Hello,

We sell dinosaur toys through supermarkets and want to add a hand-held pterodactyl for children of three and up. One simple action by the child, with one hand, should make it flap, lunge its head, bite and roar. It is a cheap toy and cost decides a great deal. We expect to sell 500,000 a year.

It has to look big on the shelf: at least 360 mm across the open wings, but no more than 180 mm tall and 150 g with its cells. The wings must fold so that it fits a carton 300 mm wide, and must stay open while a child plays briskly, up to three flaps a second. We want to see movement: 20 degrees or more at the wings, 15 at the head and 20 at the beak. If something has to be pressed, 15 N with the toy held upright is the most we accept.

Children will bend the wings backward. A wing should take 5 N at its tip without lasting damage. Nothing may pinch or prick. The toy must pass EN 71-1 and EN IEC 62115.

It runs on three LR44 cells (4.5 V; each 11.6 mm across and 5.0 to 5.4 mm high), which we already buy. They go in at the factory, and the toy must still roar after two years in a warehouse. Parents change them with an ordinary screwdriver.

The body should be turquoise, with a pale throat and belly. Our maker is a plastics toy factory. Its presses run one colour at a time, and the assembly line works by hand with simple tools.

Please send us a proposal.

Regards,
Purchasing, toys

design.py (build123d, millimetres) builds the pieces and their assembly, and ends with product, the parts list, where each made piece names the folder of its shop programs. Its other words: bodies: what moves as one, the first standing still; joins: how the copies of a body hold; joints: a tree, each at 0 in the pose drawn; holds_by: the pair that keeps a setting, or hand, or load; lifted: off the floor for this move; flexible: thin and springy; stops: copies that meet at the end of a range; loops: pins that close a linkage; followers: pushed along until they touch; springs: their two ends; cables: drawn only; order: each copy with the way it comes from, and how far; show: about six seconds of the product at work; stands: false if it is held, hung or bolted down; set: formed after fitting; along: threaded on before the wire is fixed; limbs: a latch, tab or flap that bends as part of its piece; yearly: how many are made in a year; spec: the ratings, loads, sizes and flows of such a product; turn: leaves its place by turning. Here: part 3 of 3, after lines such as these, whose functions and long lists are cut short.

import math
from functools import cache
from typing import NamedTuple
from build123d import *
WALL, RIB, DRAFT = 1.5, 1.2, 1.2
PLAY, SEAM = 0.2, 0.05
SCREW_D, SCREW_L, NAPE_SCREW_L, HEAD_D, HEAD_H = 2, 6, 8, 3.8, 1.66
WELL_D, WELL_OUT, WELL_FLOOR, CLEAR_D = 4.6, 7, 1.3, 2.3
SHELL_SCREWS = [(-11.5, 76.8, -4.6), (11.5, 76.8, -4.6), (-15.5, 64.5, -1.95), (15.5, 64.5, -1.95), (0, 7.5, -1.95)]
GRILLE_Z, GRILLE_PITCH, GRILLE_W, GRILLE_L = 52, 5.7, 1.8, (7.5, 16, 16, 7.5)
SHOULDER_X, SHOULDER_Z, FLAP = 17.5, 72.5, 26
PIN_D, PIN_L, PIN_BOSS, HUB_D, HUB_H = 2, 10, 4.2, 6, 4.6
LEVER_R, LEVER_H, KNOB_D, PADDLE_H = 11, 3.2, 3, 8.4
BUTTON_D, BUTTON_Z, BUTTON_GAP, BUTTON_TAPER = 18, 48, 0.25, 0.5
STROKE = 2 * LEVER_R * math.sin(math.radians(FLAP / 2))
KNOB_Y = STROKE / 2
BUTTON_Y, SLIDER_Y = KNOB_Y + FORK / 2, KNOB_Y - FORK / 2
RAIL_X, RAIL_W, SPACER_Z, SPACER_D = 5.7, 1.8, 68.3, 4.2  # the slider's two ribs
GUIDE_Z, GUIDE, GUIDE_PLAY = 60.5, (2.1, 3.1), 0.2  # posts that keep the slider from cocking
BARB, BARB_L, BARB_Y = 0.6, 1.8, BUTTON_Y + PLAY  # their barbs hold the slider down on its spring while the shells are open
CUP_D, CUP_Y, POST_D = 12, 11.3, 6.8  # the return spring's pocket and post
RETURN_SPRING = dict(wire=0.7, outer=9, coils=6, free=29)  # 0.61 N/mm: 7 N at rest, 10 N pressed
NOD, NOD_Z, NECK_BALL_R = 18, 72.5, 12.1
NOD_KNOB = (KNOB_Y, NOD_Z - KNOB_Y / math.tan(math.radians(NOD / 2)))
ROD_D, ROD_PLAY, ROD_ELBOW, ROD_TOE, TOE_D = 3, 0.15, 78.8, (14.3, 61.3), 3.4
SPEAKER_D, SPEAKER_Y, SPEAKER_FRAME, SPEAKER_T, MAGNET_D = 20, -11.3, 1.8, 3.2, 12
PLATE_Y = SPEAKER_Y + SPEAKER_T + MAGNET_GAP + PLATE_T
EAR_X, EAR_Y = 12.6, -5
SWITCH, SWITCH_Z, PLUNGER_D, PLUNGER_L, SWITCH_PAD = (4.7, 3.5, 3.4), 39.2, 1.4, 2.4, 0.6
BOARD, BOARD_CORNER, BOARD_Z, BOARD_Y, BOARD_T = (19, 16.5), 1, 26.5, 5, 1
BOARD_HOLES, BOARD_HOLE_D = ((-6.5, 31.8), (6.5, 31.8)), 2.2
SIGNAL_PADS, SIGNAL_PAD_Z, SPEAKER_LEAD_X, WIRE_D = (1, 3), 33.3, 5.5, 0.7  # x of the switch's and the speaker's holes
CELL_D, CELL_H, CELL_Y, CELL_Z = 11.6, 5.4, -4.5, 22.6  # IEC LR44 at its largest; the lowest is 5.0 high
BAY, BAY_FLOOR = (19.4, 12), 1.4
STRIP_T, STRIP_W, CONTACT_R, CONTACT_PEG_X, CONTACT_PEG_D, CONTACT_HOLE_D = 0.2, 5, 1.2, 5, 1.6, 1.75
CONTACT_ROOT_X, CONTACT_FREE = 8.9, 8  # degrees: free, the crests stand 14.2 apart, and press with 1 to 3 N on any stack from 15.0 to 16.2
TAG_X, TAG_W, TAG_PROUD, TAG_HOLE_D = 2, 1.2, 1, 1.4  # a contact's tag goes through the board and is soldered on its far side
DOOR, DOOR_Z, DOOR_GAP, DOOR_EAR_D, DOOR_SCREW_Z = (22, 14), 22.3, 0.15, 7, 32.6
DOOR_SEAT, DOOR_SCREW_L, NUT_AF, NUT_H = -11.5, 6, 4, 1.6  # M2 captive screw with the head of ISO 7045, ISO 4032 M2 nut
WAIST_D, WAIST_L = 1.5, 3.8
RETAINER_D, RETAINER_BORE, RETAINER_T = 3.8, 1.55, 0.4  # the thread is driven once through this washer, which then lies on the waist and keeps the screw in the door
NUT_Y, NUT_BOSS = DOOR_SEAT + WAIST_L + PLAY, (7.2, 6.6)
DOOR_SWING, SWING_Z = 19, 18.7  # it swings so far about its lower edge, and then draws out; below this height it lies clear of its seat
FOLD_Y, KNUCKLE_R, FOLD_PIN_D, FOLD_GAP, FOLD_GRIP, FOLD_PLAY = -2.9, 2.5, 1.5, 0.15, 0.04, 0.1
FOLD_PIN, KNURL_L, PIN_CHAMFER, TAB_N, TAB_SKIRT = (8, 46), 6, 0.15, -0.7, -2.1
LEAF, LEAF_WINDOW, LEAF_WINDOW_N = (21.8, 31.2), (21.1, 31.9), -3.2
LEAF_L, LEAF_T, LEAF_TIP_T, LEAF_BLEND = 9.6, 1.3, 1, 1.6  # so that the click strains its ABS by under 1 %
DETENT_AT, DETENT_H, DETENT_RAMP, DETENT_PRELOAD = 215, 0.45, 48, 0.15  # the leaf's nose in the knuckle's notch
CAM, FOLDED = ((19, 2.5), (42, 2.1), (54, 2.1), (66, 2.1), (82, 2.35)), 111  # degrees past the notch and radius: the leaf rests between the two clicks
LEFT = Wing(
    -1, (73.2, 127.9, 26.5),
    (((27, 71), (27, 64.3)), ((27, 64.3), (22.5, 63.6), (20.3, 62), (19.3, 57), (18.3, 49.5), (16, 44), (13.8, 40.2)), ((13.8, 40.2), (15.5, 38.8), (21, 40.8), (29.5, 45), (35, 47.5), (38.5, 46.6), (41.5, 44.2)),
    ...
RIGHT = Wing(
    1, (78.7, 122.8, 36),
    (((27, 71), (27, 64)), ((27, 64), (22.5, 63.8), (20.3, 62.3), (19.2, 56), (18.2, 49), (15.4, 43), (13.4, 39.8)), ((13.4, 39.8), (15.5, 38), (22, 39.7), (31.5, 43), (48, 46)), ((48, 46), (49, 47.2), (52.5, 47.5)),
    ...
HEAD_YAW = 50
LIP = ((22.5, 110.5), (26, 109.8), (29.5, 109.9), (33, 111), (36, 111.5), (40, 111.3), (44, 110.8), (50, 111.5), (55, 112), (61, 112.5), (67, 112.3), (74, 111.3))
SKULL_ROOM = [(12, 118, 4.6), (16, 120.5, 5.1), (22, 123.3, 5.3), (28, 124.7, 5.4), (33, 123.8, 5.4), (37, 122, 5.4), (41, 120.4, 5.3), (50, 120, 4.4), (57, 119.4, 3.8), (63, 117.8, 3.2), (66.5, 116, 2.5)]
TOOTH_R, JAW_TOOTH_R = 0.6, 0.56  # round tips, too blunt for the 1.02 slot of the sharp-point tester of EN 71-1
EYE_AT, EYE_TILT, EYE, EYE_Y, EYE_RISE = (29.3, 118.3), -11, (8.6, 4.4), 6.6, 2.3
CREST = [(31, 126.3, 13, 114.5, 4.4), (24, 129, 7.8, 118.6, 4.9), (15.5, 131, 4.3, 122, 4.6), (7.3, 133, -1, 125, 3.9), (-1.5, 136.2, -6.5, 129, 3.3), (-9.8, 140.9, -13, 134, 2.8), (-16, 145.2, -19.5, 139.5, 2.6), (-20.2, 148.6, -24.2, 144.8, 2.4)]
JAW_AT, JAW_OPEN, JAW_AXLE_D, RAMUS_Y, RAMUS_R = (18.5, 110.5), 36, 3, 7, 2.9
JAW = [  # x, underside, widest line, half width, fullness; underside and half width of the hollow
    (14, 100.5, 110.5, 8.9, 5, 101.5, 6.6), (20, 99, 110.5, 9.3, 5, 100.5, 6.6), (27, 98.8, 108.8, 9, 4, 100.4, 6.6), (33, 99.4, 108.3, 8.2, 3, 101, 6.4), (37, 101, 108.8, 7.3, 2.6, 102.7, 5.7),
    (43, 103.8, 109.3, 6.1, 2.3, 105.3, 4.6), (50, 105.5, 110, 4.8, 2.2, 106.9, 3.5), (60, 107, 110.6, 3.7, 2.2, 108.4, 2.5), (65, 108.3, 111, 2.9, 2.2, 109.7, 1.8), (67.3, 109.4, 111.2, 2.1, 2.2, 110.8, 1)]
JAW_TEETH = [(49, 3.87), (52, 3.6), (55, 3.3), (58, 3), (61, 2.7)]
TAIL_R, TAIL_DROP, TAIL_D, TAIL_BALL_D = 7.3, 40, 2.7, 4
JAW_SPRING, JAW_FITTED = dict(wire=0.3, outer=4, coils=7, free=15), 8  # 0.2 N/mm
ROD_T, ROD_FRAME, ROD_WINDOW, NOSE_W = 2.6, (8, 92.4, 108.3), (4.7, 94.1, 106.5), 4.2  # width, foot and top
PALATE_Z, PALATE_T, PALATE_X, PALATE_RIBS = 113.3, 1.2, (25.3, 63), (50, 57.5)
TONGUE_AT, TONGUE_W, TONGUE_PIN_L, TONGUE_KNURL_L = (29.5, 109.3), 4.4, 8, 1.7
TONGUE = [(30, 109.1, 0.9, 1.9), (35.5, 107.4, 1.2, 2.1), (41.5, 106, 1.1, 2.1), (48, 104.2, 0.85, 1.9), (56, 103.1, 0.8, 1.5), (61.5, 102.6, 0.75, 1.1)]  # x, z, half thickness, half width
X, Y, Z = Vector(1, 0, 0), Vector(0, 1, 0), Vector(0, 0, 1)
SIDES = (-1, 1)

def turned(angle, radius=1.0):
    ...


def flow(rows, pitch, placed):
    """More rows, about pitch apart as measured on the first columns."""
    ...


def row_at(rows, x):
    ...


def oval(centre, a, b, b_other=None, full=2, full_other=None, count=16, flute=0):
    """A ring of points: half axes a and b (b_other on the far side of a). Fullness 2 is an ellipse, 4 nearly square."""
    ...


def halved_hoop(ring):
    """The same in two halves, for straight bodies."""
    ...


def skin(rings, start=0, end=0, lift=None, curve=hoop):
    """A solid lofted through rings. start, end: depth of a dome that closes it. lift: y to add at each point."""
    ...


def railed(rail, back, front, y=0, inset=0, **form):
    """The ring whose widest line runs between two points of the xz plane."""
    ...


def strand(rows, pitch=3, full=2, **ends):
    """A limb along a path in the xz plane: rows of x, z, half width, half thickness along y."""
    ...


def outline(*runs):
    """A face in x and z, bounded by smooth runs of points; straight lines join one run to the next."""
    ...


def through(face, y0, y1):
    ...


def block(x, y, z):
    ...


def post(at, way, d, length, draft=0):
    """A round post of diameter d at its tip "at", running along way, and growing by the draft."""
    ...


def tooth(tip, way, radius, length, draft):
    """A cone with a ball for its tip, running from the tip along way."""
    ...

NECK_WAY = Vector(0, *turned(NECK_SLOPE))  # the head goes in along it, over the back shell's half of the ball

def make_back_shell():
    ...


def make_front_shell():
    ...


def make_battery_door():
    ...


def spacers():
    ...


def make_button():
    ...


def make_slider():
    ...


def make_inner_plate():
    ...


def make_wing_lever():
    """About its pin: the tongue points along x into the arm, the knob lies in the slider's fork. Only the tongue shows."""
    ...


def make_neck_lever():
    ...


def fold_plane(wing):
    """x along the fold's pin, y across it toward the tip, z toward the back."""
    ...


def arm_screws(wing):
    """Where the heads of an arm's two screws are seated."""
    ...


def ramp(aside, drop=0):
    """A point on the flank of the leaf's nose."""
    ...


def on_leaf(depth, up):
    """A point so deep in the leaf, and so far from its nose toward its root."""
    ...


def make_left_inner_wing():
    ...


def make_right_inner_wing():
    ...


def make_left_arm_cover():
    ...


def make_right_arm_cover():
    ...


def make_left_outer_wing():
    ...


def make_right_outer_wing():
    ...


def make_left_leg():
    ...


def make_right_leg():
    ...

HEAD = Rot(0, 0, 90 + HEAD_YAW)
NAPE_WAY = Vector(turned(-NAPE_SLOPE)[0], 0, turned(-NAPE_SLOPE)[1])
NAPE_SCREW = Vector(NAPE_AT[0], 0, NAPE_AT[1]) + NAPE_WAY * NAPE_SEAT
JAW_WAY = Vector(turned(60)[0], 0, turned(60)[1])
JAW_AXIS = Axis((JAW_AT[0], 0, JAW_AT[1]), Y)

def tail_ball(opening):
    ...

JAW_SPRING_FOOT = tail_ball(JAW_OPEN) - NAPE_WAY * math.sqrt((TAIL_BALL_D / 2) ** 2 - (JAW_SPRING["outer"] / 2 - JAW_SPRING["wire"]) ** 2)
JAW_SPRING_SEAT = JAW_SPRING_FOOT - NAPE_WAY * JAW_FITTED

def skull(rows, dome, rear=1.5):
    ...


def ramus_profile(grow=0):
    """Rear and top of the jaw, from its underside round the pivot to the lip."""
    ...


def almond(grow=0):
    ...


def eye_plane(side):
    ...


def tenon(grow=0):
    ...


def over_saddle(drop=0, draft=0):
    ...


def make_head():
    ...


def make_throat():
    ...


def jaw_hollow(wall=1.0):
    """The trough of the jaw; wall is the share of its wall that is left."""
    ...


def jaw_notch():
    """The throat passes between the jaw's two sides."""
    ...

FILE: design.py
@cache
def make_jaw():
    ball, hollows = tail_ball(0), [jaw_hollow(), jaw_notch()]
    with BuildPart() as part:
        add(skin([oval(Vector(x, 0, mid), Y * w, Z * (mid - low), Z * (low - mid), 2.4, n) for x, low, mid, w, n, *_ in flow(JAW, 3, 2)], end=1.7, curve=halved_hoop))
        lip = [(x, z - 0.25) for x, z in LIP[2:]]
        add(through(outline(ramus_profile(), [ramus_profile()[-1], *lip], [(74, 95), (30, 95)]), -12, 12), mode=Mode.INTERSECT)
        add(hollows, mode=Mode.SUBTRACT)
        add([tooth((x, s * y, row_at(LIP, x)[1] + 0.6), -Z, JAW_TOOTH_R, 1.1, 4) for x, y in JAW_TEETH for s in SIDES])
        # Axle, and the tail that rod and spring bear on
        add(post(JAW_AXIS.position - Y * (RAMUS_Y + 0.6), Y, JAW_AXLE_D, 2 * RAMUS_Y + 1.2))
        add(post(JAW_AXIS.position, ball - JAW_AXIS.position, TAIL_D, TAIL_R))
        with Locations(Plane(ball, z_dir=ball - JAW_AXIS.position)):
            Sphere(TAIL_BALL_D / 2)
    return part.part


def rod_toe():
    return Vector(0, *ROD_TOE).rotate(Axis.Z, -90 - HEAD_YAW)


@cache
def make_jaw_rod():
    """Greased. Its shank slides in the stem, its window on the boss of the nape's screw. It bends by its whole stroke unharmed if the jaw is held shut."""
    nose, back, toe = tail_ball(0).Z - TAIL_BALL_D / 2, ROD_T / 2 - 0.1, rod_toe()
    (frame_w, frame_low, top), (window_w, window_low, window_top) = ROD_FRAME, ROD_WINDOW
    with BuildPart() as part:
        with BuildLine() as shank:
            FilletPolyline((0, 0, frame_low + 1), (0, 0, ROD_ELBOW), toe, radius=ROD_D)
        with BuildSketch(Plane.XY.offset(frame_low + 1)):
            Circle(ROD_D / 2)
        sweep(path=shank.line)
        with Locations(Plane(toe, z_dir=toe - Z * ROD_ELBOW)):
            Sphere(TOE_D / 2)
        with BuildSketch(Plane.YZ):
            with Locations((0, (frame_low + top) / 2)):
                RectangleRounded(frame_w, top - frame_low, 2)
            with Locations((0, (window_low + window_top) / 2)):
                RectangleRounded(window_w, window_top - window_low, 0.2, mode=Mode.SUBTRACT)
        extrude(amount=ROD_T / 2, both=True)
        with BuildPart(mode=Mode.ADD):
            with BuildSketch(Plane.XZ):
                Polygon((back, window_top), (2.2, window_top - 0.9), (6.8, nose - 2.4), (14.8, nose - 2), (14.8, nose - 0.03), (8, nose + 0.07), (3, top - 0.1), (back, top), align=None)
            extrude(amount=NOSE_W, both=True)
            with BuildSketch(Plane.XY.offset(95)):
                Polygon((0, -NOSE_W / 2), (16, PLAY - NOSE_W / 2), (16, NOSE_W / 2 - PLAY), (0, NOSE_W / 2), align=None)
            extrude(amount=20, mode=Mode.INTERSECT)
    return part.part


@cache
def make_palate():
    x, z = TONGUE_AT
    root = PALATE_Z + PALATE_T / 2
    with BuildPart() as cheeks:  # their lining, which carries the tongue
        with BuildSketch(Plane.XY.offset(root)):
            with Locations([(x, s * (TONGUE_W + TONGUE_PIN_L + PLAY) / 4) for s in SIDES]):
                Rectangle(30, (TONGUE_PIN_L - TONGUE_W) / 2)
        extrude(amount=-10, taper=DRAFT / 2)
        add(through(outline([(26, root + 1)], [(26.2, 109), (27.7, 106.6), (31.3, 105.8)], [(31.3, 105.8), (33.2, 109), (36, 111.6), (40.3, root + 1)]), -9, 9), mode=Mode.INTERSECT)
    with BuildPart() as part:
        add(skull([(u, top - SEAM, w - SEAM) for u, top, w in SKULL_ROOM], 2))
        add(block(PALATE_X, (-9, 9), (PALATE_Z, PALATE_Z + PALATE_T)), mode=Mode.INTERSECT)
        add(cheeks.part)
        add(post((x, -5, z), Y, FOLD_PIN_D - FOLD_GRIP, 10), mode=Mode.SUBTRACT)
    return part.part


@cache
def make_tongue():
    x, z = TONGUE_AT
    with BuildPart() as part:
        add(strand(TONGUE, 3, 2.6, start=0.5, end=1.3, curve=halved_hoop))
        with BuildSketch(Plane.XZ):  # eye, and a heel that stops under the palate
            with Locations(TONGUE_AT):
                Circle(2)
            heel = (x - 2.2, PALATE_Z - 0.8)
            SlotCenterPoint(((x + heel[0]) / 2, (z + heel[1]) / 2), heel, 1.6)
        extrude(amount=TONGUE_W / 2, both=True)
        add(post((x, -5, z), Y, FOLD_PIN_D + PLAY, 10), mode=Mode.SUBTRACT)
    return part.part


@cache
def make_crest():
    rows = flow(CREST, 5, 4)
    with BuildPart() as part:
        add(skin([railed(row, row[4], row[4], count=32, flute=0.2 * (1 - k / len(rows))) for k, row in enumerate(rows)], end=2.7))
        add(over_saddle(-SEAM), mode=Mode.INTERSECT)
        add(tenon(SEAM), mode=Mode.SUBTRACT)
    return part.part


@cache
def make_eye():
    with BuildPart() as part:
        extrude(almond(), EYE_RISE + 1, dir=Z)
        with Locations((0, 0, EYE_RISE - 8)):
            Sphere(8, rotation=(90, 0, 0), mode=Mode.INTERSECT)
    return part.part


# Metal pieces and the board

def contact_path():
    """Middle of the contact's strip in x and y: tag, foot, the leaf's root, the crest that presses on the cell, lead-in."""
    foot, crest = BAY_FLOOR + WALL + STRIP_T / 2, 1.5 * CELL_H + STRIP_T / 2 - 0.06
    return [(TAG_X, BOARD_Y + BOARD_T + TAG_PROUD), (TAG_X, foot), (CONTACT_ROOT_X, foot), (crest, CELL_Y), (BAY[0] / 2 - PLAY, CELL_Y - 2.4)]


FOOT_X = TAG_X + CONTACT_R + 0.5  # where the tag widens into the foot


@cache
def make_cell_contact():
    with BuildPart() as part:
        with BuildSketch():
            with BuildLine():
                FilletPolyline(*contact_path(), radius=CONTACT_R + STRIP_T / 2)
            trace(line_width=STRIP_T)
        extrude(amount=STRIP_W / 2, both=True)
        add(post((CONTACT_PEG_X, 0, 0), Y, CONTACT_HOLE_D, 5), mode=Mode.SUBTRACT)
        add([block((0, FOOT_X), (0, 10), (s * TAG_W / 2, s * STRIP_W)) for s in SIDES], mode=Mode.SUBTRACT)
    return part.part


def pin(d, length):
    with BuildPart() as part:
        Cylinder(d / 2, length, align=(Align.CENTER, Align.CENTER, Align.MIN))
        chamfer(part.edges().filter_by(GeomType.CIRCLE), PIN_CHAMFER)
    return part.part


def make_fold_pin():
    """Knurled over its last KNURL_L."""
    return pin(FOLD_PIN_D, FOLD_PIN[1] - FOLD_PIN[0])


def make_tongue_pin():
    """Knurled over its last TONGUE_KNURL_L."""
    return pin(FOLD_PIN_D, TONGUE_PIN_L)


def coil(spring, length):
    with BuildPart() as part:
        with BuildSketch():
            Circle(spring["outer"] / 2)
            Circle(spring["outer"] / 2 - spring["wire"], mode=Mode.SUBTRACT)
        extrude(amount=length)
    return part.part


RETURN_FITTED = CUP_Y - PLATE_Y


def make_return_spring():
    return coil(RETURN_SPRING, RETURN_FITTED)


def make_jaw_spring():
    return coil(JAW_SPRING, JAW_FITTED)

def make_sound_board():
    with BuildPart() as part:
        with BuildSketch():
            RectangleRounded(*BOARD, BOARD_CORNER)
            with Locations([(x, z - BOARD_Z) for x, z in BOARD_HOLES]):
                Circle(BOARD_HOLE_D / 2, mode=Mode.SUBTRACT)
            with Locations([(s * TAG_X, CELL_Z - BOARD_Z) for s in SIDES]):
                Circle(TAG_HOLE_D / 2, mode=Mode.SUBTRACT)
        extrude(amount=BOARD_T)
    return part.part


# Bought pieces

def pan_screw(length, head_d, head_h, tip_d, point):
    with BuildPart() as part:
        with BuildSketch(Plane.XZ):
            Polygon((0, -length), (tip_d / 2, -length), (SCREW_D / 2, point - length), (SCREW_D / 2, 0), (head_d / 2, 0), (head_d / 2, head_h * 0.55), (head_d / 3, head_h), (0, head_h), align=None)
        revolve(axis=Axis.Z)
        with BuildSketch(Plane.XY.offset(head_h)):
            Rectangle(2.1, 0.5)
            Rectangle(0.5, 2.1)
        extrude(amount=-0.9, mode=Mode.SUBTRACT)
    return part.part


def make_screw():
    return pan_screw(SCREW_L, HEAD_D, HEAD_H, 0.4, 1.6)


def make_nape_screw():
    return pan_screw(NAPE_SCREW_L, HEAD_D, HEAD_H, 0.4, 1.6)


def make_door_screw():
    with BuildPart() as part:
        add(pan_screw(DOOR_SCREW_L, 4, 1.6, 1.5, 0.25))
        with BuildSketch():
            Circle(SCREW_D)
            Circle(WAIST_D / 2, mode=Mode.SUBTRACT)
        extrude(amount=-WAIST_L, mode=Mode.SUBTRACT)
    return part.part


def make_retaining_washer():
    with BuildPart() as part:
        Cylinder(RETAINER_D / 2, RETAINER_T, align=(Align.CENTER, Align.CENTER, Align.MIN))
        Hole(RETAINER_BORE / 2)
    return part.part


def make_door_nut():
    with BuildPart() as part:
        with BuildSketch():
            RegularPolygon(NUT_AF / 2, 6, major_radius=False)
            Circle(SCREW_D / 2, mode=Mode.SUBTRACT)
        extrude(amount=NUT_H)
    return part.part


def make_shoulder_pin():
    return pin(PIN_D, PIN_L)


def make_cell():
    with BuildPart() as part:
        Cylinder(CELL_D / 2, CELL_H - 0.4, align=(Align.CENTER, Align.CENTER, Align.MIN))
        fillet(part.edges().filter_by(GeomType.CIRCLE), 0.4)
        Cylinder(4.4, CELL_H, align=(Align.CENTER, Align.CENTER, Align.MIN))
    return part.part


def make_speaker():
    with BuildPart() as part:
        with BuildSketch(Plane.XZ):
            r = SPEAKER_D / 2
            Polygon((0, 0.4), (3, 0.9), (r - 1.2, 0.3), (r - 1.2, 0), (r, 0), (r, SPEAKER_FRAME), (MAGNET_D / 2, SPEAKER_FRAME), (MAGNET_D / 2, SPEAKER_T), (0, SPEAKER_T), align=None)
        revolve(axis=Axis.Z)
    return part.part


def make_switch():
    with BuildPart() as part:
        Box(SWITCH[0], SWITCH[2], SWITCH[1], align=(Align.CENTER, Align.CENTER, Align.MIN))
        add(post((0, 0, 0.5), Z, PLUNGER_D + 0.1, 4), mode=Mode.SUBTRACT)
    return part.part


def make_switch_plunger():
    return pin(PLUNGER_D, PLUNGER_L + 1)


# Places

def facing(at, way):
    return Plane(at, z_dir=way).location


def sided(wing, p):
    return Vector(wing.side * p.X, p.Y, p.Z)


def fold_axis(wing, along=0):
    plane = fold_plane(wing)
    return sided(wing, plane.origin + plane.x_dir * along), sided(wing, plane.x_dir)


def of_head(p):
    return Vector(p).rotate(Axis.Z, 90 + HEAD_YAW)


def lever_place(side):
    return Pos(side * SHOULDER_X, 0, SHOULDER_Z) * Rot(0, 90 - 90 * side, 0)


if __name__ == "__main__":
    screw, lever, contact, cell, eye, fold_pin, shoulder_pin = make_screw(), make_wing_lever(), make_cell_contact(), make_cell(), make_eye(), make_fold_pin(), make_shoulder_pin()
    wings, jaw_open = (LEFT, RIGHT), Pos(JAW_AXIS.position) * Rot(0, JAW_OPEN, 0) * Pos(-JAW_AXIS.position)
    screw_places = [(x, seat, z) for x, z, seat in SHELL_SCREWS] + [sided(wing, seat) for wing in wings for seat in arm_screws(wing)]
    inner_screw_places = [(s * EAR_X, EAR_Y + WELL_FLOOR, GRILLE_Z) for s in SIDES] + [(x, BOARD_Y + BOARD_T, z) for x, z in BOARD_HOLES]
    inner_screw_places += [(x, BUTTON_Y + WALL, z) for x, z in spacers()]
    assembly = Compound(children=[
        Location() * make_back_shell(),  # Back shell-1
        Location() * make_front_shell(),  # Front shell-1
        Location() * make_battery_door(),  # Battery door-1
        Location() * make_button(),  # Button-1
        Location() * make_slider(),  # Slider-1
        Location() * make_inner_plate(),  # Inner plate-1
        facing((0, PLATE_Y, BUTTON_Z), Y) * make_return_spring(),  # Return spring-1
        Location() * make_neck_lever(),  # Neck lever-1
        *[lever_place(s) * lever for s in SIDES],  # Wing lever
        *[Pos(s * SHOULDER_X, 0, SHOULDER_Z - PIN_L / 2) * shoulder_pin for s in SIDES],  # Shoulder pin
        Location() * make_left_inner_wing(),  # Left inner wing-1
        Location() * make_right_inner_wing(),  # Right inner wing-1
        Location() * make_left_arm_cover(),  # Left arm cover-1
        Location() * make_right_arm_cover(),  # Right arm cover-1
        Location() * make_left_outer_wing(),  # Left outer wing-1
        Location() * make_right_outer_wing(),  # Right outer wing-1
        *[facing(*fold_axis(wing, FOLD_PIN[0])) * fold_pin for wing in wings],  # Fold pin
        Location() * make_left_leg(),  # Left leg-1
        Location() * make_right_leg(),  # Right leg-1
        HEAD * make_head(),  # Head-1
        HEAD * make_throat(),  # Throat-1
        HEAD * make_crest(),  # Crest-1
        *[HEAD * eye_plane(s).location * eye for s in SIDES],  # Eye
        HEAD * make_palate(),  # Palate-1
        HEAD * make_tongue(),  # Tongue-1
        HEAD * facing((TONGUE_AT[0], -TONGUE_PIN_L / 2, TONGUE_AT[1]), Y) * make_tongue_pin(),  # Tongue pin-1
        HEAD * jaw_open * make_jaw(),  # Jaw-1
        HEAD * facing(JAW_SPRING_FOOT, -NAPE_WAY) * make_jaw_spring(),  # Jaw spring-1
        HEAD * make_jaw_rod(),  # Jaw rod-1
        HEAD * facing(NAPE_SCREW, -NAPE_WAY) * make_nape_screw(),  # Nape screw-1
        *[facing(p, -Y) * screw for p in screw_places],  # Screw
        *[facing(p, Y) * screw for p in inner_screw_places],  # Screw
        facing((0, DOOR_SEAT, DOOR_SCREW_Z), -Y) * make_door_screw(),  # Door screw-1
        facing((0, DOOR_SEAT + RIB, DOOR_SCREW_Z), Y) * make_retaining_washer(),  # Retaining washer-1
        Pos(0, NUT_Y, DOOR_SCREW_Z) * Rot(-90, 0, 0) * make_door_nut(),  # Door nut-1
        *[Pos(0, 0, CELL_Z) * Rot(0, 90 - 90 * s, 0) * contact for s in SIDES],  # Cell contact
        *[facing(((k - 1.5) * CELL_H, CELL_Y, CELL_Z), X) * cell for k in range(3)],  # Cell
        facing((0, SPEAKER_Y, GRILLE_Z), Y) * make_speaker(),  # Speaker-1
        Pos(0, PLATE_Y, SWITCH_Z) * Rot(-90, 0, 0) * make_switch(),  # Switch-1
        facing((0, PLATE_Y + SWITCH[1] - 1, SWITCH_Z), Y) * make_switch_plunger(),  # Switch plunger-1
        Plane((0, BOARD_Y, BOARD_Z), -X, Y).location * make_sound_board(),  # Sound board-1
    ])

TURQUOISE, IVORY = "#0fa9cb plastic", "#ece9df plastic"
TOE_Y, TOE_Z = ROD_TOE[0], ROD_TOE[1] - NOD_Z
ROD_LIFT = (TOE_Z + TOE_Y * turned(NOD)[1]) / turned(NOD)[0] - TOE_Z  # 4 mm; play and the rod's flex take 0.9, so a thumb opens the jaw by about 27 degrees
TONGUE_LIFT, PLUNGER_TRAVEL, LEAF_BEND, POST_BEND = 16, 2, 3.8, 2.2
SWITCH_NAME = "push detector switch 4.7 x 3.4, normally open, 2 mm travel, 30 V 100 mA"
WINGS = {"left": LEFT, "right": RIGHT}
FOLD = {"left": 140.8, "right": 143.1}  # until the outer panel lies on the inner one


def moulded(name, material, finish):
    return {name: {"folder": name.lower().replace(" ", "_"), "material": material, "finish": finish}}


def wire(colour, side, *stations):
    """Stations are a point and a heading, given for the right side."""
    return {"d": WIRE_D, "finish": f"{colour} plastic", "through": [["torso", *([side * x, y, z] for x, y, z in station)] for station in stations]}


def wires(side):
    (switch_x, speaker_x), down, forward = SIGNAL_PADS, (0, 0, -1), (0, 1, 0)
    return [
        wire("white", side, ((SPEAKER_LEAD_X, SPEAKER_Y + SPEAKER_FRAME + WIRE_D / 2, 45.5), down), ((SPEAKER_LEAD_X, -8.9, 41.5), (0, 0.2, -1)), ((4.6, -4, 35), (-0.3, 1, -0.5)),
             ((speaker_x, 3, SIGNAL_PAD_Z), forward), ((speaker_x, BOARD_Y, SIGNAL_PAD_Z), forward)),
        wire("yellow", side, ((switch_x, PLATE_Y + SWITCH[1] / 2, SWITCH_Z - SWITCH[2] / 2), down), ((switch_x, -0.8, SIGNAL_PAD_Z), forward), ((switch_x, BOARD_Y, SIGNAL_PAD_Z), forward))]


def screws(*numbers):
    return [f"Screw-{n}" for n in numbers]


def leaf_limb(name, wing):
    fold, (n, z) = fold_plane(wing), on_leaf(LEAF_T, LEAF_L - 3.8)
    points = [sided(wing, fold.from_local_coords((a, *p))) for a in LEAF for p in ((n - 0.1, z), (ramp(0, DETENT_PRELOAD)[0] + 0.1, -KNUCKLE_R - 0.1))]
    return {"name": f"{name} leaf", "of": f"{name.title()} inner wing-1", "box": [[f(c) for c in zip(*points)] for f in (min, max)],
            "at": sided(wing, fold.from_local_coords((sum(LEAF) / 2, *on_leaf(LEAF_T / 2, LEAF_L)))), "axis": fold_axis(wing)[1] * -wing.side, "range": [0, LEAF_BEND]}


def post_limb(name, side):
    """A guide post bends inward while its barb passes through the slider."""
    return {"name": f"{name} post", "of": "Inner plate-1", "box": [[side * RAIL_X - 2, PLATE_Y + 0.5, GUIDE_Z - 2], [side * RAIL_X + 2, BARB_Y + BARB_L + 0.1, GUIDE_Z + 2]],
            "at": [side * RAIL_X, PLATE_Y, GUIDE_Z], "axis": Z * side, "range": [0, POST_BEND]}


def wing_steps(k, name, wing):
    """Outer panel and pin go onto the inner panel; this goes onto the lever from the back, and the cover from the front."""
    title = name.title()
    return [{"group": f"{name} wing", "steps": [
                {"put": [f"{title} inner wing-1"]}, {"put": [f"{title} outer wing-1"], "from": sided(wing, fold_plane(wing).y_dir), "travel": 25},
                {"put": [f"Fold pin-{k}"], "from": fold_axis(wing)[1], "travel": 50}]},
            {"put": [f"@{name} wing"], "from": -Y, "travel": 90},
            {"put": [f"{title} arm cover-1"], "path": [Y * 11, X * 12 * wing.side, Y * 70]},
            {"put": screws(4 + 2 * k, 5 + 2 * k), "from": -Y, "travel": 20}]


product = {
    "name": "Flapping and roaring pterodactyl toy",
    "yearly": 500000,
    "pieces": {
        "Back shell": {"folder": "back_shell", "material": "ABS", "finish": TURQUOISE, "set": True},
        **moulded("Front shell", "ABS", IVORY), **moulded("Battery door", "ABS", TURQUOISE),
        **moulded("Button", "ABS", IVORY), **moulded("Inner plate", "ABS", TURQUOISE),
        **moulded("Slider", "acetal (POM)", "white plastic"), **moulded("Neck lever", "ABS", IVORY),
        **moulded("Jaw rod", "acetal (POM)", "white plastic"), **moulded("Wing lever", "acetal (POM)", "#0b7f9a plastic"),
        **moulded("Left inner wing", "ABS", TURQUOISE), **moulded("Right inner wing", "ABS", TURQUOISE),
        **moulded("Left arm cover", "ABS", TURQUOISE), **moulded("Right arm cover", "ABS", TURQUOISE),
        **moulded("Left outer wing", "ABS", TURQUOISE), **moulded("Right outer wing", "ABS", TURQUOISE),
        **moulded("Head", "ABS", TURQUOISE), **moulded("Throat", "ABS", IVORY), **moulded("Jaw", "ABS", IVORY),
        **moulded("Palate", "ABS", TURQUOISE), **moulded("Eye", "PS", "#b9770e plastic"),
        **moulded("Left leg", "TPE", TURQUOISE), **moulded("Right leg", "TPE", TURQUOISE),
        **moulded("Crest", "TPE", TURQUOISE), **moulded("Tongue", "TPE", "#d2374a plastic"),
        "Fold pin": {"folder": "fold_pin", "material": "bolt steel 23MnB4", "finish": "nickel"},
        "Tongue pin": {"folder": "tongue_pin", "material": "bolt steel 23MnB4", "finish": "nickel"},
        "Cell contact": {"folder": "cell_contact", "material": "stainless spring steel 301", "finish": "nickel", "flexible": True},
        "Return spring": {"folder": "return_spring", "material": "stainless steel 304", "finish": "stainless steel"},
        "Jaw spring": {"folder": "jaw_spring", "material": "stainless steel 304", "finish": "stainless steel"},
        "Sound board": {"folder": "sound_board", "material": "FR4", "finish": "green plastic"},
        "Screw": {"bought": f"TAPPING {SCREW_D}x{SCREW_L}"},
        "Nape screw": {"bought": f"TAPPING {SCREW_D}x{NAPE_SCREW_L}"},
        "Door screw": {"bought": f"captive pan head screw M2 x {DOOR_SCREW_L}, cross recess, waist {WAIST_D}", "finish": "zinc steel", "material": "steel", "grams": 0.2,
                       "threads": [{"male": True, "d": SCREW_D, "pitch": 0.4, "from": [0, 0, -WAIST_L], "to": [0, 0, -DOOR_SCREW_L]}]},
        "Retaining washer": {"bought": f"nylon retaining washer for an M2 screw, {RETAINER_BORE} x {RETAINER_D} x {RETAINER_T}", "finish": "white plastic", "material": "PA6", "grams": 0.01, "flexible": True},
        "Door nut": {"bought": "ISO4032 M2"},
        "Shoulder pin": {"bought": f"ISO2338 {PIN_D}x{PIN_L}"},
        "Cell": {"bought": "alkaline button cell LR44 1.5 V 110 mAh", "finish": "nickel", "material": "steel", "grams": 1.9},
        "Speaker": {"bought": "film speaker 20 mm 16 ohm 0.25 W", "finish": "black plastic", "grams": 2.2},
        "Switch": {"bought": SWITCH_NAME, "finish": "black plastic", "grams": 0.12},
        "Switch plunger": {"bought": SWITCH_NAME, "finish": "white plastic", "grams": 0.01},
    },
    "bodies": {
        "torso": ["Back shell-1"],
        "button": ["Button-1", "Slider-1", *screws(14, 15)],
        **{f"{name} arm": [f"{name.title()} inner wing-1", f"{name.title()} arm cover-1", f"Wing lever-{k}", f"Shoulder pin-{k}", f"Fold pin-{k}", *screws(4 + 2 * k, 5 + 2 * k)]
           for k, name in enumerate(WINGS, 1)},
        **{f"{name} hand": [f"{name.title()} outer wing-1"] for name in WINGS},
        "neck": ["Neck lever-1", "Head-1", "Throat-1", "Crest-1", "Eye-1", "Eye-2", "Palate-1", "Tongue pin-1", "Nape screw-1"],
        "rod": ["Jaw rod-1"], "jaw": ["Jaw-1"], "tongue": ["Tongue-1"], "plunger": ["Switch plunger-1"],
    },
    # Pins that could work out are knurled; the shoulder pins lie in blind bores, with 0.2 of end play each way
    "joins": [
        ["Speaker-1", "Back shell-1", "glue"], ["Switch-1", "Inner plate-1", "glue"], ["Neck lever-1", "Head-1", "glue"], ["Neck lever-1", "Throat-1", "glue"],
        ["Crest-1", "Head-1", "glue"], ["Palate-1", "Head-1", "glue"], ["Tongue pin-1", "Palate-1", "press"], ["Back shell-1", "Door nut-1", "stake"],
        *[join for k, name in enumerate(WINGS, 1) for join in (
            [f"Eye-{k}", "Head-1", "glue"], ["Back shell-1", f"Cell contact-{k}", "stake"], [f"Cell contact-{k}", "Sound board-1", "solder"],
            [f"Shoulder pin-{k}", f"Wing lever-{k}", "press"], [f"Fold pin-{k}", f"{name.title()} inner wing-1", "press"])],
    ],
    "joints": [
        {"name": "button", "type": "slide", "on": "torso", "moves": "button", "at": [0, BUTTON_Y, BUTTON_Z], "axis": -Y, "range": [0, STROKE], "holds_by": "hand"},
        *[joint for name, wing in WINGS.items() for joint in (
            {"name": f"{name} shoulder", "type": "hinge", "on": "torso", "moves": f"{name} arm", "at": [wing.side * SHOULDER_X, 0, SHOULDER_Z], "axis": Z * wing.side, "range": [0, FLAP]},
            {"name": f"{name} fold", "type": "hinge", "on": f"{name} arm", "moves": f"{name} hand", "at": fold_axis(wing, 26)[0], "axis": fold_axis(wing)[1] * -wing.side,
             "range": [0, FOLD[name]], "holds_by": [f"{name} leaf", f"{name.title()} outer wing-1"], "lifted": True})],
        {"name": "neck", "type": "hinge", "on": "torso", "moves": "neck", "at": [0, 0, NOD_Z], "axis": -X, "range": [0, NOD]},
        {"name": "rod", "type": "slide", "on": "neck", "moves": "rod", "at": [0, 0, 87], "axis": Z, "range": [0, ROD_LIFT]},
        {"name": "jaw", "type": "hinge", "on": "neck", "moves": "jaw", "at": of_head(JAW_AXIS.position), "axis": of_head(Y), "range": [-JAW_OPEN, 0], "holds_by": "posed"},
        {"name": "tongue", "type": "hinge", "on": "neck", "moves": "tongue", "at": of_head((TONGUE_AT[0], 0, TONGUE_AT[1])), "axis": of_head(Y), "range": [-TONGUE_LIFT, 0]},
        {"name": "switch", "type": "slide", "on": "torso", "moves": "plunger", "at": [0, PLATE_Y + SWITCH[1], SWITCH_Z], "axis": -Y, "range": [0, PLUNGER_TRAVEL]},
    ],
    "limbs": [limb for name, wing in WINGS.items() for limb in (leaf_limb(name, wing), post_limb(name, wing.side))],
    "loops": [
        *[{"type": "slot", "between": ["button", f"{name} arm"], "at": [wing.side * (SHOULDER_X - turned(FLAP / 2, LEVER_R)[0]), KNOB_Y, SHOULDER_Z], "axis": Z, "along": X} for name, wing in WINGS.items()],
        {"type": "slot", "between": ["button", "neck"], "at": [0, *NOD_KNOB], "axis": X, "along": Z},
    ],
    "followers": [
        {"joint": "rod", "between": ["Jaw rod-1", "Front shell-1"], "toward": -1},
        {"joint": "jaw", "between": ["Jaw-1", "Jaw rod-1"], "toward": -1},
        {"joint": "tongue", "between": ["Tongue-1", "Jaw-1"], "toward": 1},
        {"joint": "switch", "between": ["Switch plunger-1", "Button-1"], "toward": -1},
        *[{"joint": f"{name} leaf", "between": [f"{name} leaf", f"{name.title()} outer wing-1"], "toward": -1} for name in WINGS],
    ],
    "stops": [
        {"joint": "button", "at": 0, "between": ["Button-1", "Front shell-1"]},
        {"joint": "button", "at": STROKE, "between": ["Slider-1", "Inner plate-1"]},
        {"joint": "neck", "at": NOD, "between": ["Neck lever-1", "Front shell-1"]},
        *[{"joint": f"{name} shoulder", "at": 0, "between": [f"{name.title()} inner wing-1", "Back shell-1"]} for name in WINGS],
        *[{"joint": f"{name} fold", "at": end, "between": [f"{name.title()} outer wing-1", f"{name.title()} inner wing-1"]} for name in WINGS for end in (0, FOLD[name])],
    ],
    "springs": [
        {"copy": "Return spring-1", "from": ["torso", [0, PLATE_Y, BUTTON_Z]], "to": ["button", [0, CUP_Y, BUTTON_Z]]},
        {"copy": "Jaw spring-1", "from": ["jaw", of_head(JAW_SPRING_FOOT)], "to": ["neck", of_head(JAW_SPRING_SEAT)]},
    ],
    # One rail: three LR44 in series, 4.5 V, 2 uA asleep and about 70 mA while it roars; the contacts' tags bring it into the board, plus on the left.
    # No motor. The voice chip's DAC output and a transistor in class A drive the speaker through the white pair; the switch pulls the chip's trigger up through the yellow pair.
    # Both pairs are soldered to speaker, switch and board on the bench, before these go into the shell.
    "cables": [cable for s in SIDES for cable in wires(s)],
    "order": [
        {"put": ["Back shell-1"]},
        {"put": ["Door nut-1", "Cell contact-1", "Cell contact-2", "Speaker-1"], "from": Y, "travel": 25},
        {"group": "plate", "steps": [{"put": ["Inner plate-1"]}, {"put": ["Switch-1", "Switch plunger-1"], "from": Y, "travel": 12}]},
        {"put": ["@plate"], "from": Y, "travel": 20},
        {"put": ["Sound board-1"], "from": Y, "travel": 10},
        {"put": screws(10, 11, 12, 13), "from": Y, "travel": 20},
        {"put": ["Return spring-1"], "from": Y, "travel": 20},
        {"put": ["Slider-1"], "from": Y, "travel": 20},
        *[step for k in (1, 2) for step in (
            {"group": f"lever {k}", "steps": [{"put": [f"Wing lever-{k}"]}, {"put": [f"Shoulder pin-{k}"], "from": Z, "travel": 12}]},
            {"put": [f"@lever {k}"], "from": Y, "travel": 20})],
        {"put": ["Left leg-1", "Right leg-1"], "from": Y, "travel": 30},
        {"group": "stem", "steps": [{"put": ["Neck lever-1"]}, {"put": ["Jaw rod-1"], "from": Y, "travel": 15}]},
        {"group": "throat", "steps": [
            {"put": ["Throat-1"]}, {"put": ["@stem"], "from": of_head(-NAPE_WAY), "travel": 35}, {"put": ["Jaw-1"], "from": of_head(JAW_WAY), "travel": 30}]},
        {"group": "mouth", "steps": [
            {"put": ["Palate-1"]}, {"put": ["Tongue-1"], "from": -Z, "travel": 15}, {"put": ["Tongue pin-1"], "from": of_head(Y), "travel": 12}]},
        {"group": "head", "steps": [
            {"put": ["Head-1"]},
            *[{"put": [f"Eye-{k}"], "from": of_head(Y * s), "travel": 10} for k, s in enumerate(SIDES, 1)],
            {"put": ["Crest-1"], "from": of_head(-NAPE_WAY), "travel": 25},
            {"put": ["Jaw spring-1"], "from": of_head(NAPE_WAY), "travel": 45},
            {"put": ["@throat"], "from": of_head(NAPE_WAY), "travel": 45},
            {"put": ["Nape screw-1"], "from": of_head(-NAPE_WAY), "travel": 15},
            {"put": ["@mouth"], "path": [-Z * 4.5, of_head(X * 4 - Z * 2.5), of_head(X * 55)]}]},
        {"put": ["@head"], "from": NECK_WAY, "travel": 50},
        {"put": ["Button-1"], "from": Y, "travel": 60},
        {"put": screws(14, 15), "from": Y, "travel": 20},
        {"put": ["Front shell-1"], "from": Y, "travel": 70},
        {"put": screws(1, 2, 3, 4, 5), "from": -Y, "travel": 20},
        *[step for k, (name, wing) in enumerate(WINGS.items(), 1) for step in wing_steps(k, name, wing)],
        *[{"put": [f"Cell-{k}"], "from": -Y, "travel": 20} for k in (1, 3, 2)],
        {"put": ["Retaining washer-1"], "from": -Y, "travel": 10},
        {"put": ["Battery door-1"], "turn": {"at": [0, -12.5, DOOR_Z - DOOR[1] / 2], "axis": X, "angle": DOOR_SWING}, "from": [0, -1, 0.3], "travel": 15},
        {"put": ["Door screw-1"], "from": -Y, "travel": 12},
    ],
    "show": [
        *[{"move": {"button": end}, "seconds": 0.4} for end in (STROKE, 0) * 3],
        *[{"move": {"left fold": angle, "right fold": angle}, "seconds": 1.2} for angle in (FOLDED, 0)],
        *[{"move": {"button": end}, "seconds": 0.6} for end in (STROKE, 0)],
    ],
    "stands": False,  # it is played with in the hand; set down, it leans 9 degrees forward and sits on tail and feet
    "spec": {
        "grams": 125,
        "volts": 4.5,
        "work": [{"drive": "button", "by": "finger", "out": f"{name} shoulder", "travel": FLAP} for name in WINGS] + [{"drive": "button", "by": "finger", "out": "neck", "travel": NOD}],
    },
}
